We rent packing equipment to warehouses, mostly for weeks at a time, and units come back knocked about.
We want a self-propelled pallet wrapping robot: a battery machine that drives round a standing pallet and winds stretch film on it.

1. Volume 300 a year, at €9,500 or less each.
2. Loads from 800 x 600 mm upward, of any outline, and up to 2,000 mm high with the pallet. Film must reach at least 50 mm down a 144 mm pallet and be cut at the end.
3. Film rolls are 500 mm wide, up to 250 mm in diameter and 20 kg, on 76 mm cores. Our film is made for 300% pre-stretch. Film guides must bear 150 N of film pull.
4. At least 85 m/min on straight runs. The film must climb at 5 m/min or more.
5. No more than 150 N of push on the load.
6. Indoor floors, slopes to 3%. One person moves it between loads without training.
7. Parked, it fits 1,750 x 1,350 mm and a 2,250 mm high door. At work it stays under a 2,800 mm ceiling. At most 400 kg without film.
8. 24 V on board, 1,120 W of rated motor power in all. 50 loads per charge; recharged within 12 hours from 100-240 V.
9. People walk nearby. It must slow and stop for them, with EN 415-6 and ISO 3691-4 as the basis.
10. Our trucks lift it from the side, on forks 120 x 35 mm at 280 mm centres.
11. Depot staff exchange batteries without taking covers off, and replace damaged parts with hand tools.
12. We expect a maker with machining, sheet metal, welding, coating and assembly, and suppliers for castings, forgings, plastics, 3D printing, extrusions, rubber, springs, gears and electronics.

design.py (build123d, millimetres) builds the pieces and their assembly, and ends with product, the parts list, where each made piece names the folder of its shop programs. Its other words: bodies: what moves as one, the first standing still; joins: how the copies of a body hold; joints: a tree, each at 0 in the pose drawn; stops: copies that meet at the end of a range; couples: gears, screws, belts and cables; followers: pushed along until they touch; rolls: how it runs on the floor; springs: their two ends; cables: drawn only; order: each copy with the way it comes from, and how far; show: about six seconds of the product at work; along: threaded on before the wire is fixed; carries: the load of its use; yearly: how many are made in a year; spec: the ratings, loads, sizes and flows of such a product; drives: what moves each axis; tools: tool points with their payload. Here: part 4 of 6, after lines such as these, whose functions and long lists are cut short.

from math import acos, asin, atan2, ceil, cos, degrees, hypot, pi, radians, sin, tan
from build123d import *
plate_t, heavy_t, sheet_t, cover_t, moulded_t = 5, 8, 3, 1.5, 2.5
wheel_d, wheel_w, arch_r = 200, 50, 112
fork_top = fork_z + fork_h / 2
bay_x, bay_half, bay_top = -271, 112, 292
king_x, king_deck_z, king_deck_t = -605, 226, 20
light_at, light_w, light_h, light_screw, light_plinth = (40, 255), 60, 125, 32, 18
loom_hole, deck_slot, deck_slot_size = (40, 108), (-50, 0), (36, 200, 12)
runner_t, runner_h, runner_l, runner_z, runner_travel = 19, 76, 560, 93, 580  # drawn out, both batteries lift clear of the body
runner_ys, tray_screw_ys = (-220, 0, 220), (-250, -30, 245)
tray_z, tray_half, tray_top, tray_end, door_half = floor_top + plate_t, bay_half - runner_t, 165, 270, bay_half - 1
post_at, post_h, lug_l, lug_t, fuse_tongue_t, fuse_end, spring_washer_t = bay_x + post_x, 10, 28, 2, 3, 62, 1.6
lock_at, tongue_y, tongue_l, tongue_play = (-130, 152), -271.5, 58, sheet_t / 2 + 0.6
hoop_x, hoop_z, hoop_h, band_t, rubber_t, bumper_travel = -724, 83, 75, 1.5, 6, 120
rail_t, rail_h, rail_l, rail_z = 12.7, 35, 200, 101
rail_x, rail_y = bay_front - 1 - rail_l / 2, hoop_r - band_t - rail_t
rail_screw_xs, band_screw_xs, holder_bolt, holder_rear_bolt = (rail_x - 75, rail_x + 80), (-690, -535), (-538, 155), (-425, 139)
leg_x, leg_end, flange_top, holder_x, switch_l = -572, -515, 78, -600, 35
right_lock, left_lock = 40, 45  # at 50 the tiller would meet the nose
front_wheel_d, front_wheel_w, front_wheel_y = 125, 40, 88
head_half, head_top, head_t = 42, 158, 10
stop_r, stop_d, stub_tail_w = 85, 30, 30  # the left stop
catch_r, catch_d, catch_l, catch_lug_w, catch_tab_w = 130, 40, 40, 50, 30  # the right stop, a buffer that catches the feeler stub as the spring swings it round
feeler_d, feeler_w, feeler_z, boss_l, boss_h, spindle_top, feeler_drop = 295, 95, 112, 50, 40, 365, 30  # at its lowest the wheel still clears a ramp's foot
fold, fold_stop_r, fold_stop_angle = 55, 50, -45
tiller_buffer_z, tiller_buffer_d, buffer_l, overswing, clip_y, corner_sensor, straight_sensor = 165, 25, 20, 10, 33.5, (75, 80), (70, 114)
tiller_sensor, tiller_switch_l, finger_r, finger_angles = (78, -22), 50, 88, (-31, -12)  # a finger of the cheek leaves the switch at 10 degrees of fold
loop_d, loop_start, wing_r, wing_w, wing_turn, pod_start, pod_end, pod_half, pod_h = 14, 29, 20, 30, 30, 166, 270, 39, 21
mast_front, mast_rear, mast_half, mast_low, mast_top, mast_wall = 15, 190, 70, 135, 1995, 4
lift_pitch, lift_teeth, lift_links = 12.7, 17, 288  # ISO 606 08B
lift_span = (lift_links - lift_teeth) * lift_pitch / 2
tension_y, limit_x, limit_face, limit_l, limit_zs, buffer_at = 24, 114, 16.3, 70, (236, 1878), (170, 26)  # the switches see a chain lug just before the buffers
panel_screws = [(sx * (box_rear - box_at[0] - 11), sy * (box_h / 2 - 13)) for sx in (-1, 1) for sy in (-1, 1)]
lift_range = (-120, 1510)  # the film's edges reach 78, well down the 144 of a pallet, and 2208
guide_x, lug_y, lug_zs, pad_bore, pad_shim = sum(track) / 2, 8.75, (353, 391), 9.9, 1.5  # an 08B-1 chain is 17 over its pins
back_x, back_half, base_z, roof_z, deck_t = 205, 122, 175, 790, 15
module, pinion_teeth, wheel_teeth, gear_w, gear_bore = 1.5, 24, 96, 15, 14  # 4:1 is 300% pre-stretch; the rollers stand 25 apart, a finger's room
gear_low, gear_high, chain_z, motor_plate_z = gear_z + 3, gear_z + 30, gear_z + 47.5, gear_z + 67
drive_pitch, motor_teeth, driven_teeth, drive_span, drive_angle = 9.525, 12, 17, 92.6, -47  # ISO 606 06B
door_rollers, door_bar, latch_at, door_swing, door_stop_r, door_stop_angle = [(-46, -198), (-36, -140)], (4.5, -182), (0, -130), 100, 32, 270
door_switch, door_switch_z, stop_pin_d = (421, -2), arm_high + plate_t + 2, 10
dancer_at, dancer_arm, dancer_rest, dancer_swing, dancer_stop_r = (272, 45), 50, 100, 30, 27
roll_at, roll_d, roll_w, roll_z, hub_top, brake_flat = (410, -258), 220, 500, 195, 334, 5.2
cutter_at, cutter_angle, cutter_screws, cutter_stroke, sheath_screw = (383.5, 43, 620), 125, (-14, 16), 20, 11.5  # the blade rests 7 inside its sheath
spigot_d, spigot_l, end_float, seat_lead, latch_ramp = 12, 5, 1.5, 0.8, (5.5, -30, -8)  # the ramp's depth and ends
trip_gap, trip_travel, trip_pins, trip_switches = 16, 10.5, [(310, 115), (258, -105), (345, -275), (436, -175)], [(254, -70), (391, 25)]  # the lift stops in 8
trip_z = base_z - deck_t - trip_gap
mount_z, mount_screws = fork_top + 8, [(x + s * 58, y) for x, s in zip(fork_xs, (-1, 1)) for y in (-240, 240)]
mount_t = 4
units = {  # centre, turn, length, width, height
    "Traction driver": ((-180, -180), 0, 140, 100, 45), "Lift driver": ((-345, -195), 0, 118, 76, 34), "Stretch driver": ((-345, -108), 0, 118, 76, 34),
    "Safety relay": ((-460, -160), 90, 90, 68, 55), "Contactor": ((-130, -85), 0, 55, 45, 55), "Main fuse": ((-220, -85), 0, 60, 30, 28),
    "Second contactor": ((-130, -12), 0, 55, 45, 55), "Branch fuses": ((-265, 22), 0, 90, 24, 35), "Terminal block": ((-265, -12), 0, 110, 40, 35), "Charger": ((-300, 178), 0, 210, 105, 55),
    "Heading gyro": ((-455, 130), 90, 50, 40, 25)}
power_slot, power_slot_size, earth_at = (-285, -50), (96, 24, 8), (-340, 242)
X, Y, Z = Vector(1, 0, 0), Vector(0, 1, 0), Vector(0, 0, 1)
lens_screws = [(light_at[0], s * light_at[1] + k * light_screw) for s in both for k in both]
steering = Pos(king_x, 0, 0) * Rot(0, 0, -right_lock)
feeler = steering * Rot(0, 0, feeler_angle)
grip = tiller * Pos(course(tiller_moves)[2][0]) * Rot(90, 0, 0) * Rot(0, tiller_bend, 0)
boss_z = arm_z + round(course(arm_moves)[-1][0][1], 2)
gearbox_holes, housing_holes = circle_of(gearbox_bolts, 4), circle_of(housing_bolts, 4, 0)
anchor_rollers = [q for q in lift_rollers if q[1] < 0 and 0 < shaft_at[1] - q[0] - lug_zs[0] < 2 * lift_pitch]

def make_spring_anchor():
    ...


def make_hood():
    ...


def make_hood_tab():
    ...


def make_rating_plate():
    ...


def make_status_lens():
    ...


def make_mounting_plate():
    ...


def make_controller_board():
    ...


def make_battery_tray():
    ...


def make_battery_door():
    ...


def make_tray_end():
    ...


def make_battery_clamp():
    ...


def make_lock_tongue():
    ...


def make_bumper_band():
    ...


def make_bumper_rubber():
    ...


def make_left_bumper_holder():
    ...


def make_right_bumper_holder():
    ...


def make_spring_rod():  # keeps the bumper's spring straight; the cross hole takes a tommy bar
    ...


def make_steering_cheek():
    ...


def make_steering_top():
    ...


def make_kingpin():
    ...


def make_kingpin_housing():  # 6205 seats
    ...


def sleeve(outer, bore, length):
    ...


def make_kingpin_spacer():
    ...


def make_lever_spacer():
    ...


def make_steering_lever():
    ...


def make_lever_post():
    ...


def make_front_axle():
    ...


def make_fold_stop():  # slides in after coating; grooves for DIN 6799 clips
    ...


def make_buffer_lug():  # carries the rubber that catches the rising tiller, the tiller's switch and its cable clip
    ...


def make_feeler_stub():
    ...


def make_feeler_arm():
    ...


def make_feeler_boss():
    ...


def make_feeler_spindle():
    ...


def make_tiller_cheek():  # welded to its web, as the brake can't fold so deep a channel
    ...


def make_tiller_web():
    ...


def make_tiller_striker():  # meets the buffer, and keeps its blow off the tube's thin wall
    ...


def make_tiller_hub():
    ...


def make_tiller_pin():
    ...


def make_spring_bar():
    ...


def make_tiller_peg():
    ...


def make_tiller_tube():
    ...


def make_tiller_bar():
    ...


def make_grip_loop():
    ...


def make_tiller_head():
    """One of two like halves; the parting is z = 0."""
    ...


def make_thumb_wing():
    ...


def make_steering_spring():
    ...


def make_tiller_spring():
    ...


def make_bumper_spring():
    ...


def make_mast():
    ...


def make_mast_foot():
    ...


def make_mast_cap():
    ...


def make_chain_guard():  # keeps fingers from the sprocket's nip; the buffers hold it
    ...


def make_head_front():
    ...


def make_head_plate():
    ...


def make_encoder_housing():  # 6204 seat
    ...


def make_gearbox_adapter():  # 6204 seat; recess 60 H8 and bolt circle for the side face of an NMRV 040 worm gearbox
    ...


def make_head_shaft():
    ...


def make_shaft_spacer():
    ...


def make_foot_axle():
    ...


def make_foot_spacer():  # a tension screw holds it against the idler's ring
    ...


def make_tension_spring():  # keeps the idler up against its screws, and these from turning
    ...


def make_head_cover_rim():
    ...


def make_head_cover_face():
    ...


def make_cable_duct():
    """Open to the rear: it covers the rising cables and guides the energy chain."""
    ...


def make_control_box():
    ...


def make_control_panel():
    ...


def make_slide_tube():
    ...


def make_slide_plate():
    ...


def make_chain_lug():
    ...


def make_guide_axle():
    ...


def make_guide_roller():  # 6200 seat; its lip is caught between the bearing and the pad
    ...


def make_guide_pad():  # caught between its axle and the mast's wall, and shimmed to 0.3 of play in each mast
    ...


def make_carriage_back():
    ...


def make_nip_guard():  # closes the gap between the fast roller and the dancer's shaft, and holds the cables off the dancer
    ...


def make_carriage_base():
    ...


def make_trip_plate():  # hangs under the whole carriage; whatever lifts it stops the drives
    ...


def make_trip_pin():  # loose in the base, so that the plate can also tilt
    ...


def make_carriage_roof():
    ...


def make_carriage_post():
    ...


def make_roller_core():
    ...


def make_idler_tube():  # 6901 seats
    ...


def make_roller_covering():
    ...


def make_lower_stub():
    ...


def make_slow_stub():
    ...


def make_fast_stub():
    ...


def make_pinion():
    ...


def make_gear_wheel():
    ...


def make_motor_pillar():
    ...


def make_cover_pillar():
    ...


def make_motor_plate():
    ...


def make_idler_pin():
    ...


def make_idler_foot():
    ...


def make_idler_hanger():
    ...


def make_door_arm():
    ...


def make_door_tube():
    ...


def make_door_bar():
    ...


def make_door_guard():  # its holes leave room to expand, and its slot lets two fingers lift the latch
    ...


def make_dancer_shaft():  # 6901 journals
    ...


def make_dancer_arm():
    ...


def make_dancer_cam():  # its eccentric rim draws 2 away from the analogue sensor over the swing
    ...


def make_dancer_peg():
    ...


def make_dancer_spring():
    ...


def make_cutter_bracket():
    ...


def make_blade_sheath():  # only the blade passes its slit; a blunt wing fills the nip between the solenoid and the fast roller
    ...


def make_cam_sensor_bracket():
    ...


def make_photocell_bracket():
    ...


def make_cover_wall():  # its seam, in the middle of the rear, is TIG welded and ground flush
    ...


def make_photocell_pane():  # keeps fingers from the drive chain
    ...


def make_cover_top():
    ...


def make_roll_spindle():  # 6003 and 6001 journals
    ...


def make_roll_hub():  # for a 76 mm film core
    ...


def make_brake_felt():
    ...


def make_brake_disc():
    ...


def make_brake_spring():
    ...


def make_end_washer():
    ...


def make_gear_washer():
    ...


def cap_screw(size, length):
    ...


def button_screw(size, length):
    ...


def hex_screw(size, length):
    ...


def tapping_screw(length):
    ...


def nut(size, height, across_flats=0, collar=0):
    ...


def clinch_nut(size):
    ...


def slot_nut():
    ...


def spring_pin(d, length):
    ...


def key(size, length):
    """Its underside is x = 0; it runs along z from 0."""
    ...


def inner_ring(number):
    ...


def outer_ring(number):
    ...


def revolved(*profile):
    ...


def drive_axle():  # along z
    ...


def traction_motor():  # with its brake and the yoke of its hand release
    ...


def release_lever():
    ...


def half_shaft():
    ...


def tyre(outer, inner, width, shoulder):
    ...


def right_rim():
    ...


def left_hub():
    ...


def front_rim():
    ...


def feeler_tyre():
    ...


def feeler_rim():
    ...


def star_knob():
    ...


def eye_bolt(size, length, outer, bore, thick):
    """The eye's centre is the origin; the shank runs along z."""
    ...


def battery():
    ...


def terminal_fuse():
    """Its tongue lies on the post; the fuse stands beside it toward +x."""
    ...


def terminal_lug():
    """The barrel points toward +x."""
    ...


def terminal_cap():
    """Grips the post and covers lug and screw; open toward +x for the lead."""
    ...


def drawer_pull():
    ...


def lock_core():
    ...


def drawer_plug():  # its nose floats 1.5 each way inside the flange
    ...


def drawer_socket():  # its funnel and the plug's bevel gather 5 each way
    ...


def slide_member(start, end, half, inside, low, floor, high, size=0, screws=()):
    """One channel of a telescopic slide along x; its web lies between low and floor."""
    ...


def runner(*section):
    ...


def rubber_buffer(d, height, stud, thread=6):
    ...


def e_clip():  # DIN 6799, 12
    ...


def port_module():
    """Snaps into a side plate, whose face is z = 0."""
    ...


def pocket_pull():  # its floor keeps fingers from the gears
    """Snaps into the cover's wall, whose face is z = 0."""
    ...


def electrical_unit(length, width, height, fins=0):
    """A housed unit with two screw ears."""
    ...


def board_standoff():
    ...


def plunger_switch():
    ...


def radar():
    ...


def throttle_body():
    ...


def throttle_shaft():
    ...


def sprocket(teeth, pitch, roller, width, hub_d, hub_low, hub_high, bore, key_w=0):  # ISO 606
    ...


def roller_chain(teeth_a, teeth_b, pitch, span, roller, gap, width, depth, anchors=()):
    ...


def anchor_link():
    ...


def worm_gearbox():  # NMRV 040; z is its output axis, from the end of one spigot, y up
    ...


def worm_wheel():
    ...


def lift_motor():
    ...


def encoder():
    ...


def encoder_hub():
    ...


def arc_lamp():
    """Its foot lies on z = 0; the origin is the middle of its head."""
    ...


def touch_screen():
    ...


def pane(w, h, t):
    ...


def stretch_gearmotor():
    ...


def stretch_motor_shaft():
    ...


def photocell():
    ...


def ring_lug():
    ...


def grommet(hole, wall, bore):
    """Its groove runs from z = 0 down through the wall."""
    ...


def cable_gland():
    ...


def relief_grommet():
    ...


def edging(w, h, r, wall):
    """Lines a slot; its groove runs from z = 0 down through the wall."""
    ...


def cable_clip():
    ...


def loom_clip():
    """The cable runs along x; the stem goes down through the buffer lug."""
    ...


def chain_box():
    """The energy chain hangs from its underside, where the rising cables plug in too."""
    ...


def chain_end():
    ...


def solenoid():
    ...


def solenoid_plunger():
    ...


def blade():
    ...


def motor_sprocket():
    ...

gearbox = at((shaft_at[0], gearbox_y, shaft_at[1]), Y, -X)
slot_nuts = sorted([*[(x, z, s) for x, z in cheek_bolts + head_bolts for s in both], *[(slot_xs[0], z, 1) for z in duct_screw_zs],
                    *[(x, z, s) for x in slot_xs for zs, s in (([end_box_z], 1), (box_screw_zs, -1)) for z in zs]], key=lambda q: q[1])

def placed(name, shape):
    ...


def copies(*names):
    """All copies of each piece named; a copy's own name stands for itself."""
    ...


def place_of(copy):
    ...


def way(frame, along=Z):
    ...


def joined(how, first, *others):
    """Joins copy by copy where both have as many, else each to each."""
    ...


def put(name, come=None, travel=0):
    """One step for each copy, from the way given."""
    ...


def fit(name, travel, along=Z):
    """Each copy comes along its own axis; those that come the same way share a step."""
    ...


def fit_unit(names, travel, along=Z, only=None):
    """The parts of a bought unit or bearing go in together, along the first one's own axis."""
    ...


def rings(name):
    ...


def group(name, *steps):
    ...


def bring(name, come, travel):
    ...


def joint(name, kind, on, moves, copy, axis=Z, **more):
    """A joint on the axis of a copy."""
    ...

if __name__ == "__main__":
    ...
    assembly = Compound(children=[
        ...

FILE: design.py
        *placed("Spring anchor", make_spring_anchor()),  # Spring anchor
        *placed("Hood", make_hood()),  # Hood
        *placed("Hood tab", make_hood_tab()),  # Hood tab
        *placed("Hood nut", clinch_nut(6)),  # Hood nut
        *placed("Hood screw", button_screw(6, 12)),  # Hood screw
        *placed("Rating plate", make_rating_plate()),  # Rating plate
        *placed("Status lens", make_status_lens()),  # Status lens
        *placed("Status lamp", revolved((0, -34), (22, -34), (22, 0), (29, 0), (29, 14, 5), (0, 14))),  # Status lamp
        *placed("Status lamp nut", nut(22, 4, 27)),  # Status lamp nut
        *placed("Lens screw", tapping_screw(16)),  # Lens screw
        *placed("Battery switch", port_module()),  # Battery switch
        *placed("Mains inlet", port_module()),  # Mains inlet
        *placed("Drive axle", drive_axle()),  # Drive axle
        *placed("Traction motor", traction_motor()),  # Traction motor
        *placed("Brake release lever", release_lever()),  # Brake release lever
        *placed("Release switch", sleeve(12, 0, switch_l)),  # Release switch
        *placed("Release switch nut", nut(12, 4, 17)),  # Release switch nut
        *placed("Half shaft", half_shaft()),  # Half shaft
        *placed("Axle screw", cap_screw(10, 20)),  # Axle screw
        *placed("Left tyre", tyre(wheel_d, 156, wheel_w, 8)),  # Left tyre
        *placed("Left rim", revolved((80, -10), (130, -10), (140, -24), (156, -24), (156, 25), (140, 25), (80, 22))),  # Left rim
        *placed("Left hub", left_hub()),  # Left hub
        *placed("Right tyre", tyre(wheel_d, 146, wheel_w, 8)),  # Right tyre
        *placed("Right rim", right_rim()),  # Right rim
        *placed("Wheel washer", sleeve(24, 13, 2.5)),  # Wheel washer
        *placed("Wheel nut", nut(12, 10.8, collar=3.6)),  # Wheel nut
        *placed("Battery tray", make_battery_tray()),  # Battery tray
        *placed("Battery door", make_battery_door()),  # Battery door
        *placed("Tray end", make_tray_end()),  # Tray end
        *placed("Tray nut", nut(8, 6.8)),  # Tray nut
        *placed("Runner outer", runner(runner_h / 2, 35, 0, 5, 16, 6, runner_ys)),  # Runner outer
        *placed("Runner middle", runner(34.8, 22.2, 5.2, 9, 16)),  # Runner middle
        *placed("Runner inner", runner(22, 0, 9.2, runner_t, runner_t, 5, tray_screw_ys)),  # Runner inner
        *placed("Runner screw", button_screw(6, 12)),  # Runner screw
        *placed("Tray screw", button_screw(5, 12)),  # Tray screw
        *placed("Drawer buffer", rubber_buffer(20, buffer_l, 5)),  # Drawer buffer
        *placed("Battery", battery()),  # Battery
        *placed("Battery fuse", terminal_fuse()),  # Battery fuse
        *placed("Terminal lug", terminal_lug()),  # Terminal lug
        *placed("Terminal washer", sleeve(11.8, 6.1, spring_washer_t)),  # Terminal washer
        *placed("Terminal screw", hex_screw(6, 12)),  # Terminal screw
        *placed("Terminal cap", terminal_cap()),  # Terminal cap
        *placed("Battery clamp", make_battery_clamp()),  # Battery clamp
        *placed("Clamp bolt", hex_screw(8, 220)),  # Clamp bolt
        *placed("Drawer pull", drawer_pull()),  # Drawer pull
        *placed("Pull screw, thread lock", button_screw(4, 6)),  # Pull screw, thread lock
        *placed("Battery plug", drawer_plug()),  # Battery plug
        *placed("Plug screw", cap_screw(4, 8)),  # Plug screw
        *placed("Battery socket", drawer_socket()),  # Battery socket
        *placed("Socket screw", cap_screw(4, 8)),  # Socket screw
        *placed("Lock body", revolved((10, -26.8), (16, -26.8), (16, 0), (21, 0), (21, 2, 0.8), (13.4, 2), (13.4, 0), (10, 0))),  # Lock body
        *placed("Lock core", lock_core()),  # Lock core
        *placed("Lock nut", nut(16, 5, 21)),  # Lock nut
        *placed("Lock tongue", make_lock_tongue()),  # Lock tongue
        *placed("Tongue screw", button_screw(4, 8)),  # Tongue screw
        *placed("Bumper band", make_bumper_band()),  # Bumper band
        *placed("Bumper rubber", make_bumper_rubber()),  # Bumper rubber
        *placed("Left bumper holder", make_left_bumper_holder()),  # Left bumper holder
        *placed("Right bumper holder", make_right_bumper_holder()),  # Right bumper holder
        *placed("Holder nut", clinch_nut(6)),  # Holder nut
        *placed("Holder screw", button_screw(6, 12)),  # Holder screw
        *placed("Holder rear screw", button_screw(6, 8)),  # Holder rear screw
        *placed("Bumper rail", slide_member(rail_x - rail_l / 2, rail_x + rail_l / 2, rail_h / 2, 14.5, 0, 4, 10.5, 4, rail_screw_xs)),  # Bumper rail
        *placed("Bumper runner", slide_member(rail_x - rail_l / 2 - bumper_travel, rail_x + rail_l / 2 - bumper_travel, 14.3, 0, 4.2, rail_t, rail_t, 4, band_screw_xs)),  # Bumper runner
        *placed("Rail screw, thread lock", button_screw(4, 6)),  # Rail screw, thread lock
        *placed("Band screw, thread lock", button_screw(4, 8)),  # Band screw, thread lock
        *placed("Bumper spring", make_bumper_spring()),  # Bumper spring

        *placed("Spring rod", make_spring_rod()),  # Spring rod
        *placed("Bumper switch", sleeve(12, 0, switch_l)),  # Bumper switch
        *placed("Switch nut", nut(12, 4, 17)),  # Switch nut
        *placed("Kingpin housing", make_kingpin_housing()),  # Kingpin housing
        *placed("Housing screw", cap_screw(8, 20)),  # Housing screw
        *placed("Kingpin inner ring", inner_ring(6205)),  # Kingpin inner ring
        *placed("Kingpin outer ring", outer_ring(6205)),  # Kingpin outer ring
        *placed("Kingpin", make_kingpin()),  # Kingpin
        *placed("Steering cheek", make_steering_cheek()),  # Steering cheek
        *placed("Steering top", make_steering_top()),  # Steering top
        *placed("Front axle", make_front_axle()),  # Front axle
        *placed("Fold stop", make_fold_stop()),  # Fold stop
        *placed("Stop clip", e_clip()),  # Stop clip
        *placed("Buffer lug", make_buffer_lug()),  # Buffer lug
        *placed("Tiller buffer", rubber_buffer(tiller_buffer_d, buffer_l, 10)),  # Tiller buffer
        *placed("Tiller switch", sleeve(12, 0, tiller_switch_l)),  # Tiller switch
        *placed("Loom clip", loom_clip()),  # Loom clip
        *placed("Corner switch", sleeve(12, 0, limit_l)),  # Corner switch
        *placed("Steering switch nut", nut(12, 4, 17)),  # Steering switch nut
        *placed("Feeler stub", make_feeler_stub()),  # Feeler stub
        *placed("Kingpin spacer", make_kingpin_spacer()),  # Kingpin spacer
        *placed("Lever spacer", make_lever_spacer()),  # Lever spacer
        *placed("Steering lever", make_steering_lever()),  # Steering lever
        *placed("Lever post", make_lever_post()),  # Lever post
        *placed("Kingpin washer", sleeve(40, 17, 6)),  # Kingpin washer
        *placed("Kingpin nut", nut(16, 14.8, collar=4.8)),  # Kingpin nut
        *placed("Steering buffer", sleeve(stop_d, 10.4, 38)),  # Steering buffer
        *placed("Buffer screw", cap_screw(10, 55)),  # Buffer screw
        *placed("Feeler buffer", rubber_buffer(catch_d, catch_l, 23, 8)),  # Feeler buffer
        *placed("Eye bolt", eye_bolt(10, 80, 30, 14, 8)),  # Eye bolt
        *placed("Eye nut", nut(10, 8.4)),  # Eye nut
        *placed("Steering spring", make_steering_spring()),  # Steering spring
        *placed("Front tyre", tyre(front_wheel_d, 100, front_wheel_w, 5)),  # Front tyre
        *placed("Front rim", front_rim()),  # Front rim
        *placed("Front wheel sleeve", revolved((15, -22), (26, -22), (26, -20.2), (20, -20.2), (20, 16), (15, 16))),  # Front wheel sleeve
        *placed("End washer", make_end_washer()),  # End washer
        *placed("End screw, thread lock", button_screw(8, 16)),  # End screw, thread lock
        *placed("Feeler arm", make_feeler_arm()),  # Feeler arm
        *placed("Feeler boss", make_feeler_boss()),  # Feeler boss
        *placed("Arm screw, thread lock", button_screw(10, 20)),  # Arm screw, thread lock
        *placed("Feeler spindle", make_feeler_spindle()),  # Feeler spindle
        *placed("Feeler stop pin", spring_pin(4, 28)),  # Feeler stop pin
        *placed("Feeler knob", revolved((10, 0), (26, 0), (32, 10), (32, 50), (24, 54), (24, 70, 3), (0, 70), (0, 24), (10, 24))),  # Feeler knob
        *placed("Clamp knob", star_knob()),  # Clamp knob
        *placed("Feeler tyre", feeler_tyre()),  # Feeler tyre
        *placed("Feeler rim", feeler_rim()),  # Feeler rim
        *placed("Feeler sleeve", revolved((15, -40), (20, -40), (20, 54.2), (26, 54.2), (26, 56), (15, 56))),  # Feeler sleeve
        *placed("Tiller web", make_tiller_web()),  # Tiller web
        *placed("Tiller cheek", make_tiller_cheek()),  # Tiller cheek
        *placed("Tiller striker", make_tiller_striker()),  # Tiller striker
        *placed("Tiller hub", make_tiller_hub()),  # Tiller hub
        *placed("Tiller bush", sleeve(20, 16, 20)),  # Tiller bush
        *placed("Tiller pin", make_tiller_pin()),  # Tiller pin
        *placed("Spring bar", make_spring_bar()),  # Spring bar
        *placed("Tiller peg", make_tiller_peg()),  # Tiller peg
        *placed("Tiller spring", make_tiller_spring()),  # Tiller spring
        *placed("Tiller tube", make_tiller_tube()),  # Tiller tube
        *placed("Grip loop", make_grip_loop()),  # Grip loop
        *placed("Tiller bar", make_tiller_bar()),  # Tiller bar
        *placed("Tiller screw", button_screw(8, 16)),  # Tiller screw
        *placed("Radar", radar()),  # Radar
        *placed("Radar screw", tapping_screw(9.5)),  # Radar screw
        *placed("Tiller pad", revolved((0, 0), (25, 0), (22, -12), (0, -12))),  # Tiller pad
        *placed("Tiller head", make_tiller_head()),  # Tiller head
        *placed("Tiller head screw", tapping_screw(16)),  # Tiller head screw
        *placed("Throttle", throttle_body()),  # Throttle
        *placed("Throttle shaft", throttle_shaft()),  # Throttle shaft
        *placed("Thumb wing", make_thumb_wing()),  # Thumb wing
        *placed("Wing screw", button_screw(4, 10)),  # Wing screw
        *placed("Mast", make_mast()),  # Mast
        *placed("Slot nut", slot_nut()),  # Slot nut
        *placed("Cheek screw", button_screw(8, 14)),  # Cheek screw
        *placed("Mast foot", make_mast_foot()),  # Mast foot
        *placed("Mast cap", make_mast_cap()),  # Mast cap
        *placed("Mast end screw", button_screw(6, 20)),  # Mast end screw
        *placed("Chain guard", make_chain_guard()),  # Chain guard
        *placed("Lift buffer", rubber_buffer(20, 8, 8)),  # Lift buffer
        *placed("Head front", make_head_front()),  # Head front
        *placed("Front screw", button_screw(4, 8)),  # Front screw
        *placed("Head plate", make_head_plate()),  # Head plate
        *placed("Head screw", cap_screw(8, 18)),  # Head screw
        *placed("Head pin", spring_pin(5, 14)),  # Head pin
        *placed("Encoder housing", make_encoder_housing()),  # Encoder housing
        *placed("Gearbox adapter", make_gearbox_adapter()),  # Gearbox adapter
        *placed("Flange screw", cap_screw(6, 16)),  # Flange screw
        *placed("Head inner ring", inner_ring(6204)),  # Head inner ring
        *placed("Head outer ring", outer_ring(6204)),  # Head outer ring
        *placed("Head shaft", make_head_shaft()),  # Head shaft
        *placed("Shaft spacer", make_shaft_spacer()),  # Shaft spacer
        *placed("Sprocket key", key(6, 22)),  # Sprocket key
        *placed("Gearbox key", key(6, 40)),  # Gearbox key
        *placed("Head sprocket", sprocket(lift_teeth, lift_pitch, 8.51, 7.2, 44, -24, 3.6, 20, 6)),  # Head sprocket
        *placed("Foot sprocket", sprocket(lift_teeth, lift_pitch, 8.51, 7.2, 42, -7, 7, 28.2)),  # Foot sprocket
        *placed("Foot sprocket ring", sleeve(28, 16, 18)),  # Foot sprocket ring
        *placed("Foot axle", make_foot_axle()),  # Foot axle
        *placed("Foot spacer", make_foot_spacer()),  # Foot spacer
        *placed("Tension screw", hex_screw(8, 90)),  # Tension screw
        *placed("Tension spring", make_tension_spring()),  # Tension spring
        *placed("Lift chain", roller_chain(lift_teeth, lift_teeth, lift_pitch, lift_span, 8.51, 7.75, 14, 11.8, anchor_rollers)),  # Lift chain
        *placed("Worm gearbox", worm_gearbox()),  # Worm gearbox
        *placed("Gearbox screw", hex_screw(6, 16)),  # Gearbox screw
        *placed("Worm wheel", worm_wheel()),  # Worm wheel
        *placed("Lift motor", lift_motor()),  # Lift motor
        *placed("Lift encoder", encoder()),  # Lift encoder
        *placed("Encoder hub", encoder_hub()),  # Encoder hub
        *placed("Encoder screw", cap_screw(3, 6)),  # Encoder screw
        *placed("Head cover rim", make_head_cover_rim()),  # Head cover rim
        *placed("Head cover face", make_head_cover_face()),  # Head cover face
        *placed("Head cover screw", button_screw(4, 8)),  # Head cover screw
        *placed("Arc lamp", arc_lamp()),  # Arc lamp
        *placed("Lamp lens", revolved((0, -26), (114, -26), (92, -32), (0, -34))),  # Lamp lens
        *placed("Lamp side screw", button_screw(6, 10)),  # Lamp side screw
        *placed("Lamp screw", cap_screw(5, 14)),  # Lamp screw
        *placed("Lift limit switch", sleeve(12, 0, limit_l)),  # Lift limit switch
        *placed("Limit nut", nut(12, 4, 17)),  # Limit nut
        *placed("Mast grommet", grommet(24, mast_wall, 21.6)),  # Mast grommet
        *placed("Web grommet", grommet(24, 3, 21.6)),  # Web grommet
        *placed("Cable gland", cable_gland()),  # Cable gland
        *placed("Gland grommet", grommet(14, 3, 10)),  # Gland grommet
        *placed("Side grommet", grommet(20, mast_wall, 17.6)),  # Side grommet
        *placed("Encoder grommet", grommet(14, head_t + mast_wall, 8)),  # Encoder grommet
        *placed("Deck edging", edging(*deck_slot_size, plate_t)),  # Deck edging
        *placed("Deck grommet", grommet(26, plate_t, 22)),  # Deck grommet
        *placed("Tail grommet", grommet(12, plate_t, 7)),  # Tail grommet
        *placed("Cable duct", make_cable_duct()),  # Cable duct
        *placed("Cable clip", cable_clip()),  # Cable clip
        *placed("Chain box", chain_box()),  # Chain box
        *placed("Chain box screw", button_screw(8, 12)),  # Chain box screw
        *placed("Duct screw", button_screw(8, 10)),  # Duct screw
        *placed("Control box", make_control_box()),  # Control box
        *placed("Box screw", button_screw(8, 10)),  # Box screw
        *placed("Panel nut", clinch_nut(4)),  # Panel nut
        *placed("Control panel", make_control_panel()),  # Control panel
        *placed("Panel screw", button_screw(4, 8)),  # Panel screw
        *placed("Touch screen", touch_screen()),  # Touch screen
        *placed("Screen glass", pane(88, 154, 1)),  # Screen glass
        *placed("Screen screw", button_screw(4, 6)),  # Screen screw
        *placed("Push button", revolved((0, -40), (22, -40), (22, 0), (29, 0), (29, 9, 1), (22, 9), (22, 11, 1), (0, 11))),  # Push button
        *placed("Stop button base", revolved((0, -44), (22, -44), (22, 0), (54, 0), (54, 2), (30, 2), (30, 14), (0, 14))),  # Stop button base
        *placed("Emergency stop button", revolved((0, 14), (22, 14), (22, 20), (38, 22), (38, 33, 4), (0, 33))),  # Emergency stop button
        *placed("Button nut", nut(22, 4, 27)),  # Button nut
        *placed("Mounting plate", make_mounting_plate()),  # Mounting plate
        *placed("Plate boss", sleeve(14, 6, mount_z - fork_top)),  # Plate boss
        *placed("Plate edging", edging(*power_slot_size, mount_t)),  # Plate edging
        *placed("Plate screw", button_screw(6, 10)),  # Plate screw
        *placed("Traction driver", electrical_unit(*units["Traction driver"][2:], 8)),  # Traction driver
        *placed("Lift driver", electrical_unit(*units["Lift driver"][2:], 6)),  # Lift driver
        *placed("Stretch driver", electrical_unit(*units["Stretch driver"][2:], 6)),  # Stretch driver
        *placed("Safety relay", electrical_unit(*units["Safety relay"][2:])),  # Safety relay
        *placed("Contactor", electrical_unit(*units["Contactor"][2:])),  # Contactor
        *placed("Second contactor", electrical_unit(*units["Second contactor"][2:])),  # Second contactor
        *placed("Main fuse", electrical_unit(*units["Main fuse"][2:])),  # Main fuse
        *placed("Branch fuses", electrical_unit(*units["Branch fuses"][2:])),  # Branch fuses
        *placed("Terminal block", electrical_unit(*units["Terminal block"][2:])),  # Terminal block
        *placed("Charger", electrical_unit(*units["Charger"][2:], 8)),  # Charger
        *placed("Heading gyro", electrical_unit(*units["Heading gyro"][2:])),  # Heading gyro
        *placed("Unit screw", cap_screw(4, 8)),  # Unit screw
        *placed("Earth lock washer", sleeve(8, 4.3, 0.5)),  # Earth lock washer
        *placed("Earth lug", ring_lug()),  # Earth lug
        *placed("Earth screw", cap_screw(4, 6)),  # Earth screw
        *placed("Controller board", make_controller_board()),  # Controller board
        *placed("Board standoff", board_standoff()),  # Board standoff
        *placed("Board screw", cap_screw(3, 6)),  # Board screw
        *placed("Slide tube", make_slide_tube()),  # Slide tube
        *placed("Slide plate", make_slide_plate()),  # Slide plate
        *placed("Chain lug", make_chain_lug()),  # Chain lug
        *placed("Chain anchor link", anchor_link()),  # Chain anchor link
        *placed("Guide axle", make_guide_axle()),  # Guide axle
        *placed("Guide roller", make_guide_roller()),  # Guide roller
        *placed("Guide shim", sleeve(16, 10.1, pad_shim)),  # Guide shim
        *placed("Guide inner ring", inner_ring(6200)),  # Guide inner ring
        *placed("Guide outer ring", outer_ring(6200)),  # Guide outer ring
        *placed("Guide pad", make_guide_pad()),  # Guide pad
        *placed("Hanger pin", spring_pin(8, 12)),  # Hanger pin
        *placed("Hanger screw", button_screw(6, 12)),  # Hanger screw
        *placed("Carriage back", make_carriage_back()),  # Carriage back
        *placed("Carriage nut", clinch_nut(6)),  # Carriage nut
        *placed("Carriage base", make_carriage_base()),  # Carriage base
        *placed("Carriage roof", make_carriage_roof()),  # Carriage roof
        *placed("Ledge screw", button_screw(6, 25)),  # Ledge screw
        *placed("Carriage post", make_carriage_post()),  # Carriage post
        *placed("Post screw", button_screw(8, 25)),  # Post screw
        *placed("Roller core", make_roller_core()),  # Roller core
        *placed("Roller covering", make_roller_covering()),  # Roller covering
        *placed("Lower stub", make_lower_stub()),  # Lower stub
        *placed("Slow stub", make_slow_stub()),  # Slow stub
        *placed("Fast stub", make_fast_stub()),  # Fast stub
        *placed("Stretch inner ring", inner_ring(6003)),  # Stretch inner ring
        *placed("Roller wave washer", sleeve(34.5, 29, end_float)),  # Roller wave washer
        *placed("Stretch outer ring", outer_ring(6003)),  # Stretch outer ring
        *placed("Gear wheel", make_gear_wheel()),  # Gear wheel
        *placed("Pinion", make_pinion()),  # Pinion
        *placed("Slow key", key(5, 22)),  # Slow key
        *placed("Fast key", key(5, 40)),  # Fast key
        *placed("Roller sprocket", sprocket(driven_teeth, drive_pitch, 6.35, 5.2, 36, gear_high - chain_z, 2.6, gear_bore, 5)),  # Roller sprocket
        *placed("Gear washer", make_gear_washer()),  # Gear washer
        *placed("Gear screw, thread lock", cap_screw(5, 12)),  # Gear screw, thread lock
        *placed("Motor pillar", make_motor_pillar()),  # Motor pillar
        *placed("Motor plate", make_motor_plate()),  # Motor plate
        *placed("Pillar screw", cap_screw(6, 16)),  # Pillar screw
        *placed("Stretch motor", stretch_gearmotor()),  # Stretch motor
        *placed("Stretch motor shaft", stretch_motor_shaft()),  # Stretch motor shaft
        *placed("Motor screw", cap_screw(5, 12)),  # Motor screw
        *placed("Motor sprocket", motor_sprocket()),  # Motor sprocket
        *placed("Sprocket set screw", revolved((0, 0), (4, 0), (4, -5, 0.5), (0, -5))),  # Sprocket set screw
        *placed("Drive chain", roller_chain(driven_teeth, motor_teeth, drive_pitch, drive_span, 6.35, 5.72, 10, 8.2)),  # Drive chain
        *placed("Idler tube", make_idler_tube()),  # Idler tube
        *placed("Idler inner ring", inner_ring(6901)),  # Idler inner ring
        *placed("Idler outer ring", outer_ring(6901)),  # Idler outer ring
        *placed("Idler foot", make_idler_foot()),  # Idler foot
        *placed("Idler hanger", make_idler_hanger()),  # Idler hanger
        *placed("Exit screw", button_screw(5, 25)),  # Exit screw
        *placed("Idler pin", make_idler_pin()),  # Idler pin
        *placed("Idler screw", button_screw(5, 12)),  # Idler screw
        *placed("Door arm", make_door_arm()),  # Door arm
        *placed("Door tube", make_door_tube()),  # Door tube
        *placed("Door bar", make_door_bar()),  # Door bar
        *placed("Door guard", make_door_guard()),  # Door guard
        *placed("Guard washer", sleeve(9, 4.3, 0.8)),  # Guard washer
        *placed("Guard screw", button_screw(4, 8)),  # Guard screw
        *placed("Door bush", revolved((16.1, 0), (26, 0), (26, 2), (20, 2), (20, 17, 0.5), (16.1, 17))),  # Door bush
        *placed("Stop pin", spring_pin(stop_pin_d, 20)),  # Stop pin
        *placed("Latch nut", nut(12, 10)),  # Latch nut
        *placed("Latch body", revolved((6.1, -15), (12, -15), (12, 0), (16, 0), (16, 22), (6.1, 22))),  # Latch body
        *placed("Latch pin", revolved((0, -24), (6, -24, 1), (6, 22), (14, 22), (14, 32), (25, 36), (25, 43, 2), (0, 43))),  # Latch pin
        *placed("Door switch", sleeve(12, 0, limit_l)),  # Door switch
        *placed("Door switch nut", nut(12, 4, 17)),  # Door switch nut
        *placed("Dancer shaft", make_dancer_shaft()),  # Dancer shaft
        *placed("Dancer arm", make_dancer_arm()),  # Dancer arm
        *placed("Dancer inner ring", inner_ring(6901)),  # Dancer inner ring
        *placed("Dancer wave washer", sleeve(23.5, 19.5, end_float)),  # Dancer wave washer
        *placed("Dancer outer ring", outer_ring(6901)),  # Dancer outer ring
        *placed("Dancer cam", make_dancer_cam()),  # Dancer cam
        *placed("Dancer peg", make_dancer_peg()),  # Dancer peg
        *placed("Dancer spring", make_dancer_spring()),  # Dancer spring
        *placed("Dancer eye bolt", eye_bolt(6, 60, 16, 8, 5)),  # Dancer eye bolt
        *placed("Dancer eye nut", nut(6, 5.2)),  # Dancer eye nut
        *placed("Cam sensor bracket", make_cam_sensor_bracket()),  # Cam sensor bracket
        *placed("Dancer sensor", sleeve(8, 0, 38)),  # Dancer sensor
        *placed("Dancer sensor nut", nut(8, 3, 13)),  # Dancer sensor nut
        *placed("Photocell bracket", make_photocell_bracket()),  # Photocell bracket
        *placed("Height photocell", photocell()),  # Height photocell
        *placed("Photocell screw", cap_screw(4, 8)),  # Photocell screw
        *placed("Bracket screw", cap_screw(4, 10)),  # Bracket screw
        *placed("Carriage connector", electrical_unit(40, 30, 30)),  # Carriage connector
        *placed("Trip plate", make_trip_plate()),  # Trip plate
        *placed("Trip pin", make_trip_pin()),  # Trip pin
        *placed("Trip screw, thread lock", button_screw(4, 8)),  # Trip screw, thread lock
        *placed("Trip switch", plunger_switch()),  # Trip switch
        *placed("Trip plunger", revolved((0, -3), (7, -3), (7, base_z - trip_z, 1), (0, base_z - trip_z))),  # Trip plunger
        *placed("Nip guard", make_nip_guard()),  # Nip guard
        *placed("Nip guard screw", button_screw(4, 6)),  # Nip guard screw
        *placed("Loom grommet", relief_grommet()),  # Loom grommet
        *placed("Chain end", chain_end()),  # Chain end
        *placed("Chain end screw", button_screw(4, 8)),  # Chain end screw
        *placed("Roof grommet", grommet(24, deck_t, 22.6)),  # Roof grommet
        *placed("Cutter bracket", make_cutter_bracket()),  # Cutter bracket
        *placed("Cutter bracket screw, thread lock", cap_screw(5, 12)),  # Cutter bracket screw, thread lock
        *placed("Cutter solenoid", solenoid()),  # Cutter solenoid
        *placed("Cutter plunger", solenoid_plunger()),  # Cutter plunger
        *placed("Cutter blade", blade()),  # Cutter blade
        *placed("Blade screw", cap_screw(3, 5)),  # Blade screw
        *placed("Blade sheath", make_blade_sheath()),  # Blade sheath
        *placed("Sheath screw", cap_screw(3, 8)),  # Sheath screw
        *placed("Solenoid screw", cap_screw(4, 8)),  # Solenoid screw
        *placed("Cover pillar", make_cover_pillar()),  # Cover pillar
        *placed("Cover wall", make_cover_wall()),  # Cover wall
        *placed("Cover top", make_cover_top()),  # Cover top
        *placed("Cover pull", pocket_pull()),  # Cover pull
        *placed("Photocell pane", make_photocell_pane()),  # Photocell pane
        *placed("Cover screw", button_screw(6, 12)),  # Cover screw
        *placed("Roll spindle", make_roll_spindle()),  # Roll spindle
        *placed("Spindle screw", button_screw(10, 25)),  # Spindle screw
        *placed("Lower hub inner ring", inner_ring(6003)),  # Lower hub inner ring
        *placed("Lower hub outer ring", outer_ring(6003)),  # Lower hub outer ring
        *placed("Upper hub inner ring", inner_ring(6001)),  # Upper hub inner ring
        *placed("Upper hub outer ring", outer_ring(6001)),  # Upper hub outer ring
        *placed("Roll hub", make_roll_hub()),  # Roll hub
        *placed("Brake felt", make_brake_felt()),  # Brake felt
        *placed("Brake disc", make_brake_disc()),  # Brake disc
        *placed("Brake spring", make_brake_spring()),  # Brake spring
        *placed("Brake washer", sleeve(20, 10.5, 2)),  # Brake washer
        *placed("Brake nut", nut(10, 8.4, collar=3)),  # Brake nut
        *placed("Film core", sleeve(92, 76, roll_w + 6)),  # Film core
        *placed("Film roll", sleeve(roll_d, 92, roll_w)),  # Film roll
    ])

joins = [
    *[join for wall in ("Left side plate", "Right side plate") for join in joined("weld", wall, "Nose", "Fork tube", "Floor", "Bulkhead", "Kingpin deck", "Tail plate", "Rear wall")],  # MAG fillet welds throughout
    *joined("weld", "Floor", "Bulkhead"), *joined("weld", "Bulkhead-1", "Kingpin deck", "Fork tube-1"), *joined("weld", "Bulkhead-2", "Axle seat", "Fork tube-2"),
    *joined("weld", "Tail plate", "Mast cheek", "Axle seat", "Rear wall", "Release lug", "Fork tube-2"), *joined("weld", "Spring anchor", "Fork tube-2"), *joined("weld", "Nose", "Kingpin deck"), *joined("weld", "Kingpin deck", "Feeler buffer lug"),
    *[[f"Plate boss-{k + 1}", f"Fork tube-{k // 2 + 1}", "weld"] for k in range(4)],
    *joined("glue", "Hood", "Hood tab"), *joined("press", "Hood nut", "Hood tab"), *joined("glue", "Rating plate", "Left side plate"),
    *joined("snap", "Mast", "Mast grommet", "Web grommet", "Gland grommet", "Side grommet", "Encoder grommet"), *joined("snap", "Tail plate", "Deck grommet", "Tail grommet", "Deck edging"), *joined("snap", "Mounting plate", "Plate edging"),
    *joined("snap", "Carriage back", "Loom grommet-1"), *joined("snap", "Nip guard", "Loom grommet-2"), *joined("snap", "Carriage roof", "Roof grommet"), *joined("glue", "Mast", "Cable clip"),
    *[[f"Battery-{k // 2 + 1}", f"Terminal cap-{k + 1}", "clamp"] for k in range(4)],
    *joined("snap", "Battery switch", "Left side plate"), *joined("snap", "Mains inlet", "Right side plate"),
    *joined("weld", "Battery tray", "Battery door", "Tray end", "Tray nut"), *joined("glue", "Bumper rubber", "Bumper band"),
    *joined("press", "Left bumper holder", "Holder nut-1"), *joined("press", "Right bumper holder", "Holder nut-2"),
    *joined("weld", "Steering top", "Steering cheek", "Kingpin", "Buffer lug"), *joined("weld", "Steering cheek", "Front axle"), *joined("snap", "Fold stop", "Stop clip"), *joined("snap", "Buffer lug", "Loom clip"), *joined("weld", "Kingpin", "Feeler stub"),
    *joined("weld", "Steering lever", "Lever post"), *joined("press", "Kingpin outer ring", "Kingpin housing"), *joined("weld", "Feeler arm", "Feeler boss"), *joined("press", "Feeler stop pin", "Feeler spindle"),
    *joined("weld", "Tiller cheek", "Tiller web", "Tiller striker", "Tiller hub", "Spring bar"), *joined("press", "Tiller bush", "Tiller hub"), *joined("weld", "Tiller tube", "Grip loop"), *joined("glue", "Tiller pad", "Tiller tube"),
    *joined("press", "Head inner ring", "Head shaft"), *joined("press", "Head outer ring-1", "Encoder housing"), *joined("press", "Head outer ring-2", "Gearbox adapter"),
    *joined("press", "Mast", "Head pin"), *joined("weld", "Head cover rim", "Head cover face"), *joined("press", "Panel nut", "Control box"),
    *joined("weld", "Slide tube", "Slide plate", "Chain lug"), *joined("press", "Guide axle", "Slide tube"), *joined("press", "Hanger pin", "Slide plate"), *joined("press", "Guide outer ring", "Guide roller"),
    *[[f"{name}-{k + 1}", f"Guide axle-{k // 2 + 1}", "press"] for name in ("Guide inner ring", "Guide pad") for k in range(4)],
    *joined("press", "Carriage nut", "Carriage back"), *joined("press", "Roller core", "Lower stub"), *joined("glue", "Roller core", "Roller covering"),
    *[join for k, stub in enumerate(("Slow stub", "Fast stub"), 1) for join in joined("press", stub, f"Roller core-{k}", f"Stretch inner ring-{k + 2}") + joined("press", f"Lower stub-{k}", f"Stretch inner ring-{k}")],
    *[[f"Idler outer ring-{k + 1}", f"Idler tube-{k % 4 + 1}", "press"] for k in range(8)],
    *[[ring, pin, "press"] for ring, pin in zip(copies("Idler inner ring"), ["Idler foot-1", *copies("Idler pin")[:3], "Idler hanger-1", *copies("Idler pin")[3:]])],
    *joined("weld", "Door arm", "Door tube", "Door bar"), *joined("press", "Door bush", "Door tube"), *joined("weld", "Latch nut", "Door arm-1"), *joined("press", "Stop pin", "Carriage base"),
    *joined("weld", "Dancer arm", "Dancer shaft"), *joined("press", "Dancer inner ring", "Dancer shaft"), *joined("weld", "Dancer peg", "Dancer arm-2"), *joined("weld", "Cover wall", "Cover top"),
    *joined("snap", "Cover pull", "Cover wall"), *joined("glue", "Photocell pane", "Cover wall"),
    *joined("press", "Roll hub", "Lower hub outer ring", "Upper hub outer ring"), *joined("glue", "Brake felt", "Brake disc"), *joined("rests", "Film core", "Roll hub"),
]

arm_x = Vector(way(feeler, X))
joints = [
    joint("left wheel", "hinge", "chassis", "left wheel", "Left tyre"),
    joint("right wheel", "hinge", "chassis", "right wheel", "Right tyre", -Z),
    joint("steering", "hinge", "chassis", "steering head", "Kingpin inner ring", range=[0, right_lock + left_lock]),
    joint("left front wheel", "hinge", "steering head", "left front wheel", "Front tyre-1"),
    joint("right front wheel", "hinge", "steering head", "right front wheel", "Front tyre-2", -Z),
    joint("feeler clamp", "screw", "steering head", "clamp knob", "Clamp knob", pitch=1.5, range=[0, 3720], comes_out=True),
    joint("feeler height", "slide", "steering head", "feeler spindle", "Feeler boss", range=[-feeler_drop, boss_z - boss_h / 2 - feeler_z - 56], after={"feeler clamp": 360}, holds_by=["Clamp knob-1", "Feeler spindle-1"]),  # unclamped, the spindle can also turn
    joint("feeler wheel", "hinge", "feeler spindle", "feeler wheel", "Feeler tyre"),
    joint("tiller", "hinge", "steering head", "tiller", "Tiller hub", -Z, range=[0, fold], holds_by="hand"),  # held down by hand; its springs raise it
    joint("throttle", "hinge", "tiller", "thumb wings", "Throttle", range=[-wing_turn, wing_turn], holds_by=["Throttle-1", "Throttle shaft-1"]),
    joint("bumper", "slide", "chassis", "bumper", "Bumper spring", range=[0, bumper_travel]),
    joint("lock", "hinge", "chassis", "lock", "Lock body", -Z, range=[0, 90], holds_by=["Lock body-1", "Lock core-1"]),
    joint("rear runner", "slide", "chassis", "rear middle runner", "Drawer pull", range=[0, runner_travel / 2], after={"lock": 90}),
    joint("front runner", "slide", "chassis", "front middle runner", "Drawer pull", range=[0, runner_travel / 2], after={"lock": 90, "rear runner": runner_travel / 2}),
    joint("drawer", "slide", "rear middle runner", "drawer", "Drawer pull", range=[0, runner_travel / 2], after={"lock": 90, "rear runner": runner_travel / 2, "front runner": runner_travel / 2}),
    joint("lift", "slide", "chassis", "carriage", "Guide axle", -Y, range=list(lift_range)),
    joint("head shaft", "hinge", "chassis", "head shaft", "Head sprocket"),
    joint("foot sprocket", "hinge", "chassis", "foot sprocket", "Foot sprocket"),
    *[joint(f"guide roller {k}", "hinge", "carriage", f"guide roller {k}", f"Guide roller-{k}") for k in (1, 2, 3, 4)],
    joint("stretch motor", "hinge", "carriage", "stretch motor shaft", "Motor sprocket"),
    joint("fast roller", "hinge", "carriage", "fast roller", "Fast stub"),
    joint("slow roller", "hinge", "carriage", "slow roller", "Slow stub"),
    joint("dancer", "hinge", "carriage", "dancer", "Dancer cam", -Z, range=[0, dancer_swing]),
    joint("door", "hinge", "carriage", "door", "Door tube", range=[0, door_swing], after={"door latch": 7}),
    joint("door latch", "slide", "door", "latch pin", "Latch body", range=[0, 7], holds_by=["Latch body-1", "Latch pin-1"]),
    *[joint(name, "hinge", on, name, f"Idler tube-{k}") for k, (name, on) in enumerate((("exit idler", "carriage"), ("door idler 1", "door"), ("door idler 2", "door"), ("dancer idler", "dancer")), 1)],
    joint("film roll", "hinge", "carriage", "roll", "Film core"),
    joint("cutter", "slide", "carriage", "cutter", "Cutter plunger", X, range=[0, cutter_stroke]),
    joint("trip plate", "slide", "carriage", "trip plate", "Trip pin", range=[0, trip_travel], holds_by="load"),  # it hangs on its pins until something under it lifts it
    *[joint(f"trip plunger {k}", "slide", "carriage", f"trip plunger {k}", f"Trip switch-{k}", range=[-trip_travel, 0]) for k in (1, 2)],
]

order = [
    *group("chassis weldment", put("Floor"), put("Bulkhead", Z, 40),
           put("Left side plate", -Y, 40), put("Right side plate", Y, 40), put("Kingpin deck", -X, 300), put("Feeler buffer lug", -Z, 30), put("Nose", -X, 150), put("Fork tube", Z, 120), put("Spring anchor", Z, 30), fit("Plate boss", 10),
           put("Axle seat", X, 260), put("Tail plate", X, 180), put("Release lug", -Z, 220), put("Mast cheek", X, 80), put("Rear wall", Z, 70)),
    *bring("chassis weldment", Z, 10),
    *put("Rating plate", -Y, 10), *fit("Deck grommet", 10), *fit("Deck edging", 10), *fit("Tail grommet", 10), *fit("Battery switch", 40), *fit("Mains inlet", 40), *fit("Battery socket", 30), *fit("Socket screw", 12),
    *fit("Release switch", 40, -Z), {"put": copies("Release switch nut"), "path": [[0, 0, 30], [-45, 0, 0], [0, 0, -260]]},
    *fit("Status lamp", 40), *fit("Status lamp nut", 34), *fit("Status lens", 25), *[{"put": [copy], "path": [[0, 0, -70], [0, (light_at[1] + light_screw) * y / abs(y) - y, -70]]} for copy, (_, y) in zip(copies("Lens screw"), lens_screws)],
    *fit("Earth lock washer-2", 10), *fit("Earth lug-2", 10), *fit("Earth screw-2", 12), *fit_unit(["Lock body", "Lock core"], 40), *fit("Lock nut", 30),
    *group("drawer", put("Battery tray"), put("Tray nut", Z, 20), put("Battery door", -Y, 20), put("Tray end", Y, 20), fit_unit(["Runner outer", "Runner middle", "Runner inner"], 20, -Z), fit("Tray screw", 16),
           fit("Drawer buffer", 10), fit("Drawer pull", 25), fit("Pull screw, thread lock", 12), put("Battery", Z, 260), fit("Battery plug", 25),
           fit("Plug screw", 12), fit("Battery clamp", 20), fit("Clamp bolt", 230), fit("Battery fuse", 20), fit("Terminal lug", 10), fit("Terminal washer", 10), fit("Terminal screw", 15), fit("Terminal cap", 25)),
    *bring("drawer", -Y, 620), *fit("Runner screw", 16),  # the batteries can also go in last, with the drawer drawn out
    {"put": ["Lock tongue-1"], "turn": {"at": [bay_x + tray_half, tongue_y, lock_at[1]], "axis": [0, 0, 1], "angle": 3.7}, "path": [[110, 7, 0], [0, -80, 0]]}, *fit("Tongue screw", 12),
    {"put": copies("Drive axle", "Traction motor", "Half shaft"), "from": [0, 0, -1], "travel": 300}, *fit("Axle screw", 25), *fit("Brake release lever", 130),
    *fit_unit(["Left tyre", "Left rim", "Left hub"], 70), *fit_unit(["Right tyre", "Right rim"], 70), *fit("Wheel washer", 30), *fit("Wheel nut", 30),
    *fit("Spring rod", 20), *fit("Bumper spring", 200, -Z), *put("Counterweight", Z, 180), *fit("Weight screw", 80), *fit("Corner switch", 50), *fit("Steering switch nut-2", 45), *fit("Steering switch nut-3", 45),
    *group("kingpin bearing", put("Kingpin housing"), fit_unit(rings("Kingpin"), 25, -Z, [1]), fit("Kingpin spacer", 90), fit_unit(rings("Kingpin"), 25, Z, [2])),
    *bring("kingpin bearing", Z, 180), *fit("Housing screw", 24), *put("Steering buffer", -Z, 20), *fit("Buffer screw", 60), *fit("Feeler buffer", 30),
    *group("steering head", put("Steering top"), put("Kingpin", Z, 20), put("Feeler stub", Z, 190), put("Steering cheek", -Z, 20), fit("Front axle", 170), put("Buffer lug", -Z, 20), fit("Tiller peg", 12), fit("Tiller buffer", 14),
           fit("Tiller switch", 70, -Z), [{"put": [copy], "path": [way(steering, Y * -15), [0, 0, -100]]} for copy in copies("Steering switch nut-1", "Loom clip")],
           group("tiller foot", put("Tiller web"), put("Tiller cheek", Z, 210), put("Tiller striker", Z, 120), fit("Tiller hub", 90), fit("Spring bar", 110), fit("Tiller bush", 25)), bring("tiller foot", way(steering, -X), 120), fit("Fold stop", 110), fit("Stop clip", 20, -X),
           fit("Tiller pin", 110), fit("Tiller spring-1", 20, -X), fit("Tiller spring-2", 20, X),
           fit_unit(["Front tyre", "Front rim", "Front wheel sleeve"], 50), *[fit(f"End washer-{k}", 10) + fit(f"End screw, thread lock-{k}", 20) for k in (1, 2, 3)]),
    {"put": ["@steering head"], "turn": {"at": [king_x, 0, 0], "axis": [0, 0, 1], "angle": 60}, "from": [0, 0, -1], "travel": 400}, *fit("Lever spacer", 55), *group("lever", put("Steering lever"), fit("Lever post", 20)), *bring("lever", Z, 50), *fit("Kingpin washer", 35), *fit("Kingpin nut", 30),
    *[step for k, name in enumerate(("Left bumper holder", "Right bumper holder"), 1)
      for step in group(name.lower(), put(name), fit(f"Holder nut-{k}", 8), fit(f"Bumper switch-{k}", 40), fit(f"Switch nut-{2 * k - 1}", 30), fit(f"Switch nut-{2 * k}", 15))],
    *group("bumper", put("Bumper band"), put("Bumper rubber", -X, 250), fit_unit(["Bumper rail", "Bumper runner"], 20, -Z), fit("Band screw, thread lock", 14),
           bring("left bumper holder", Z, 90), bring("right bumper holder", Z, 90), fit("Rail screw, thread lock", 10)),
    *bring("bumper", -X, 480), *fit("Holder screw", 16), *fit("Holder rear screw", 12),
    *group("tiller", put("Tiller tube"), fit("Grip loop", 20, X), fit("Tiller pad", 10, -Z), fit("Radar", 10), fit("Radar screw", 14), group("throttle", [{"put": copies("Throttle", "Throttle shaft")}], fit("Thumb wing", 30), fit("Wing screw", 14)),
           bring("throttle", way(grip, X), 50), fit("Tiller head", 30), fit("Tiller head screw", 36), put("Tiller bar", -Z, 140)),
    *bring("tiller", Z, 150), *fit("Tiller screw", 20),
    *group("feeler", put("Feeler arm"), put("Feeler boss", arm_x, 20), put("Feeler spindle", -Z, 180), fit("Feeler stop pin", 30), fit("Feeler knob", 30), fit("Clamp knob", 20),
           fit_unit(["Feeler tyre", "Feeler rim", "Feeler sleeve"], 110, -Z), fit("End washer-4", 10), fit("End screw, thread lock-4", 20)),
    *bring("feeler", arm_x, 120), *fit("Arm screw, thread lock", 25),
    *group("slide", put("Slide tube"), put("Slide plate", X, 20), put("Chain lug", -X, 20), fit("Hanger pin", 15), fit("Guide axle", 110),
           *[group(f"guide {k}", put(f"Guide roller-{k}"), fit_unit(rings("Guide"), 15, -Z, [k])) + bring(f"guide {k}", way(place_of(f"Guide roller-{k}")), 25) for k in (1, 2, 3, 4)], fit("Guide shim", 12), fit("Guide pad", 15)),

    *group("mast", put("Mast"), fit("Mast grommet", 10), fit("Side grommet", 10), fit("Web grommet", 10), fit("Gland grommet", 8), fit("Cable gland", 12), fit("Cable clip", 20, -Y), [{"put": [copy for copy, q in zip(copies("Slot nut"), slot_nuts) if q[1] == z], "from": [0, 0, 1], "travel": mast_top + 20 - z} for z in sorted({q[1] for q in slot_nuts})],
           bring("slide", -Z, 360), group("foot idler", put("Foot axle"), fit_unit(["Foot sprocket", "Foot sprocket ring"], 50, -Z), fit("Foot spacer", 30)),
           group("foot", put("Mast foot"), fit("Chain guard-1", 10), fit("Lift buffer-1", 12), fit("Lift buffer-2", 12), fit("Tension spring", 20), bring("foot idler", Z, 60), fit("Tension screw", 95)), bring("foot", -Z, 130),
           put("Head sprocket", Z, 120), group("head shaft", put("Head shaft"), fit("Sprocket key", 10, X)), bring("head shaft", Y, 220), fit("Shaft spacer", 110, -Z),
           [{"put": copies(name), "in_place": "threaded"} for name in ("Lift chain", "Chain anchor link")], put("Head plate-1", -Y, 70), put("Head plate-2", Y, 170), fit("Head pin", 16), fit("Head screw", 22), fit("Encoder grommet", 20),
           group("left bearing", put("Encoder housing"), fit_unit(rings("Head"), 30, -Z, [1])), bring("left bearing", -Y, 60),
           group("right bearing", put("Gearbox adapter"), fit_unit(rings("Head"), 30, -Z, [2])), bring("right bearing", Y, 170), fit("Flange screw", 80), fit("Gearbox key", 10, X), fit_unit(["Worm gearbox", "Worm wheel", "Lift motor"], 90),
           [{"put": [copy], "path": [[0, -18, 0], way(gearbox, X * 4 * x)]} for copy, (x, _) in zip(copies("Gearbox screw"), gearbox_holes)],
           fit("End washer-5", 10), fit("End screw, thread lock-5", 20), fit_unit(["Lift encoder", "Encoder hub"], 25), fit("Encoder screw", 10), group("head cover", put("Head cover rim"), fit("Head cover face", 10)), bring("head cover", -Y, 90), fit("Head cover screw", 12),
           put("Head front", -X, 10), fit("Front screw", 12), group("cap", put("Mast cap"), fit("Chain guard-2", 10), fit("Lift buffer-3", 12), fit("Lift buffer-4", 12)), bring("cap", Z, 110), fit("Mast end screw", 24),
           fit_unit(["Arc lamp", "Lamp lens"], 50), fit("Lamp screw", 18), fit("Lamp side screw", 14)),
    {"put": ["@mast"], "path": [[0, 0, 10], [200, 0, 0]]}, *put("Mast shim", Z, 420), *fit("Cheek screw", 18), *fit("Lift limit switch-1", 75), {"put": ["Lift limit switch-2"], "path": [[0, 65, 0], [0, 0, -50], [90, 0, 0]]}, *fit("Limit nut", 20),
    *put("Cable duct", Y, 20), *fit("Duct screw", 14), *fit("Chain box", 20), *fit("Chain box screw", 14),
    *group("box", put("Control box"), [{"put": [copy], "path": [[0, 6, 0], [0, 0, -y / 5]]} for copy, (_, y) in zip(copies("Panel nut"), panel_screws)]), *bring("box", -Y, 20), *fit("Box screw", 14),
    *group("panel", put("Control panel"), fit_unit(["Touch screen", "Screen glass"], 40), fit("Screen screw", 10), fit("Push button", 46), fit_unit(["Stop button base", "Emergency stop button"], 50), fit("Button nut", 46)),
    *bring("panel", -Y, 60), *fit("Panel screw", 12),
    *group("electrics", put("Mounting plate"), fit("Plate edging", 10), *[put(name, Z, 20) for name in units], fit("Unit screw", 12), fit("Earth lock washer-1", 10), fit("Earth lug-1", 10), fit("Earth screw-1", 12), fit("Board standoff", 10), fit("Controller board", 10), fit("Board screw", 10)),
    *bring("electrics", Z, 80), *fit("Plate screw", 20),
    *group("eye", put("Eye bolt"), put("Eye nut-1", X, 50)), *bring("eye", -X, 50), {"put": ["Eye nut-2"], "path": [[35, 0, 0], [0, 0, 80]]}, *put("Steering spring", Z, 50),
    *[step for k, stub in enumerate(("Slow stub", "Fast stub"), 1) for step in group(f"stretch roller {k}", put(f"Roller core-{k}"), fit(f"Roller covering-{k}", 560), fit(f"Lower stub-{k}", 30), fit(stub, 30),
                                                                                  fit_unit(rings("Stretch"), 20, -Z, [k]), fit_unit(rings("Stretch"), 75, Z, [k + 2]))],
    *[step for k, ends in enumerate((("Idler foot", "Idler hanger"), *[(f"Idler pin-{n}", f"Idler pin-{n + 3}") for n in (1, 2, 3)]), 1)
      for step in group(f"idler {k}", put(f"Idler tube-{k}"), fit_unit(rings("Idler"), 12, -Z, [k]), fit_unit(rings("Idler"), 12, Z, [k + 4]), *[fit(end, 12, -Z) for end in ends])],
    *group("door", put("Door tube"), put("Door arm-1", -Z, 20), put("Door arm-2", Z, 60), put("Door bar", Z, 580), fit("Latch nut", 10), fit("Door bush", 20, -Z), fit_unit(["Latch body", "Latch pin"], 35),
           bring("idler 2", -X, 50), bring("idler 3", -X, 50), *[fit(f"Idler screw-{k}", 16) for k in (1, 2, 4, 5)], fit("Door guard", 10), fit("Guard washer", 10), fit("Guard screw", 12)),
    *group("dancer", put("Dancer shaft"), put("Dancer arm-1", -Z, 30), put("Dancer arm-2", Z, 90), fit("Dancer peg", 10), bring("idler 4", Y, 50), fit("Idler screw-3", 16), fit("Idler screw-6", 16),
           fit_unit(rings("Dancer"), 12, -Z, [1]), fit_unit(rings("Dancer"), 40, Z, [2])),
    *group("stretch drive", put("Motor plate"), fit_unit(["Stretch motor", "Stretch motor shaft"], 40), fit("Motor screw", 16), fit("Motor sprocket", 25, -Z), fit("Sprocket set screw", 10)),
    *group("carriage", put("Carriage back"), fit("Carriage nut", 8), fit("Loom grommet-1", 10), put("Chain end", -X, 10), fit("Chain end screw", 12), put("Carriage base", -Z, 20), *[fit(f"Ledge screw-{k}", 30) for k in (1, 2, 3)],
           fit("Stop pin", 15), fit_unit(["Trip switch", "Trip plunger"], 35, -Z), fit("Trip pin", 35),
           group("dancer eye", put("Dancer eye bolt"), put("Dancer eye nut-1", -Y, 20)), bring("dancer eye", Y, 20), fit("Dancer eye nut-2", 12),
           [{"put": ["@dancer"], "path": [[0, 0, 12], [40, 0, 0], [0, 0, 700]]}], put("Dancer spring", X, 25),
           group("nip guard", put("Nip guard"), fit("Loom grommet-2", 10)), bring("nip guard", X, 130), fit("Nip guard screw", 10), bring("stretch roller 1", Z, 700), bring("stretch roller 2", Z, 700), bring("door", Z, 30), bring("idler 1", Y, 50), fit("Exit screw-1", 30),
           put("Carriage post", Z, 630), fit("Post screw-1", 30), fit("Post screw-2", 30), fit("Roller wave washer", 60), fit("Dancer wave washer", 35),
           group("roof", put("Carriage roof"), fit("Roof grommet", 20), put("Cutter bracket", -Z, 10), fit("Cutter bracket screw, thread lock", 16), fit_unit(["Cutter solenoid", "Cutter plunger"], 20, Y), fit("Solenoid screw", 12), fit("Cutter blade", 10, Y), fit("Blade screw", 10),
                 fit("Blade sheath", 45, X), fit("Sheath screw", 40)),
           bring("roof", Z, 270), *[fit(copy, 30) for copy in (*copies("Ledge screw")[3:], *copies("Post screw")[2:], "Exit screw-2")], fit("Door switch", 60), fit("Door switch nut", 25),
           fit("Slow key", 10, X), fit("Fast key", 10, X), fit("Gear wheel", 60), fit("Pinion", 60), fit("Roller sprocket", 30), fit("Dancer cam", 15), fit("Gear washer", 10), fit("Gear screw, thread lock", 16),
           group("dancer sensor", put("Cam sensor bracket"), put("Dancer sensor", -Y, 30), fit("Dancer sensor nut", 30)), bring("dancer sensor", Z, 40), fit("Carriage connector", 20),
           group("photocell", put("Photocell bracket"), put("Height photocell", Y, 10), fit("Photocell screw", 12)), bring("photocell", Y, 50), fit("Bracket screw", 14),
           fit("Motor pillar", 15), bring("stretch drive", Z, 40), fit("Pillar screw", 20), [{"put": ["Drive chain-1"], "in_place": "threaded"}],
           fit("Cover pillar", 15), group("cover", put("Cover wall"), fit("Cover top", 10), fit("Cover pull", 22), [{"put": copies("Photocell pane"), "path": [[0, -10, 0], [0, 0, -90]]}]), bring("cover", Z, 240), fit("Cover screw", 16),
           fit("Roll spindle", 20), fit("Spindle screw", 35), group("hub", put("Roll hub"), fit_unit(rings("Lower hub"), 20, -Z), fit_unit(rings("Upper hub"), 20)), bring("hub", Z, 210),
           group("brake", put("Brake disc"), put("Brake felt", -Z, 10)), bring("brake", Z, 55), fit("Brake spring", 50), fit("Brake washer", 25), fit("Brake nut", 25), put("Trip plate", -Z, 20), fit("Trip screw, thread lock", 12)),
    *bring("carriage", X, 40), *fit("Hanger screw", 16),
    *group("hood", put("Hood"), *[group(f"tab {k}", put(f"Hood tab-{k}"), fit(f"Hood nut-{k}", 8)) + bring(f"tab {k}", -Z, 40) for k in (1, 2, 3, 4)]), *bring("hood", Z, 150), *fit("Hood screw", 16),
    *fit_unit(["Film core", "Film roll"], 200),
]
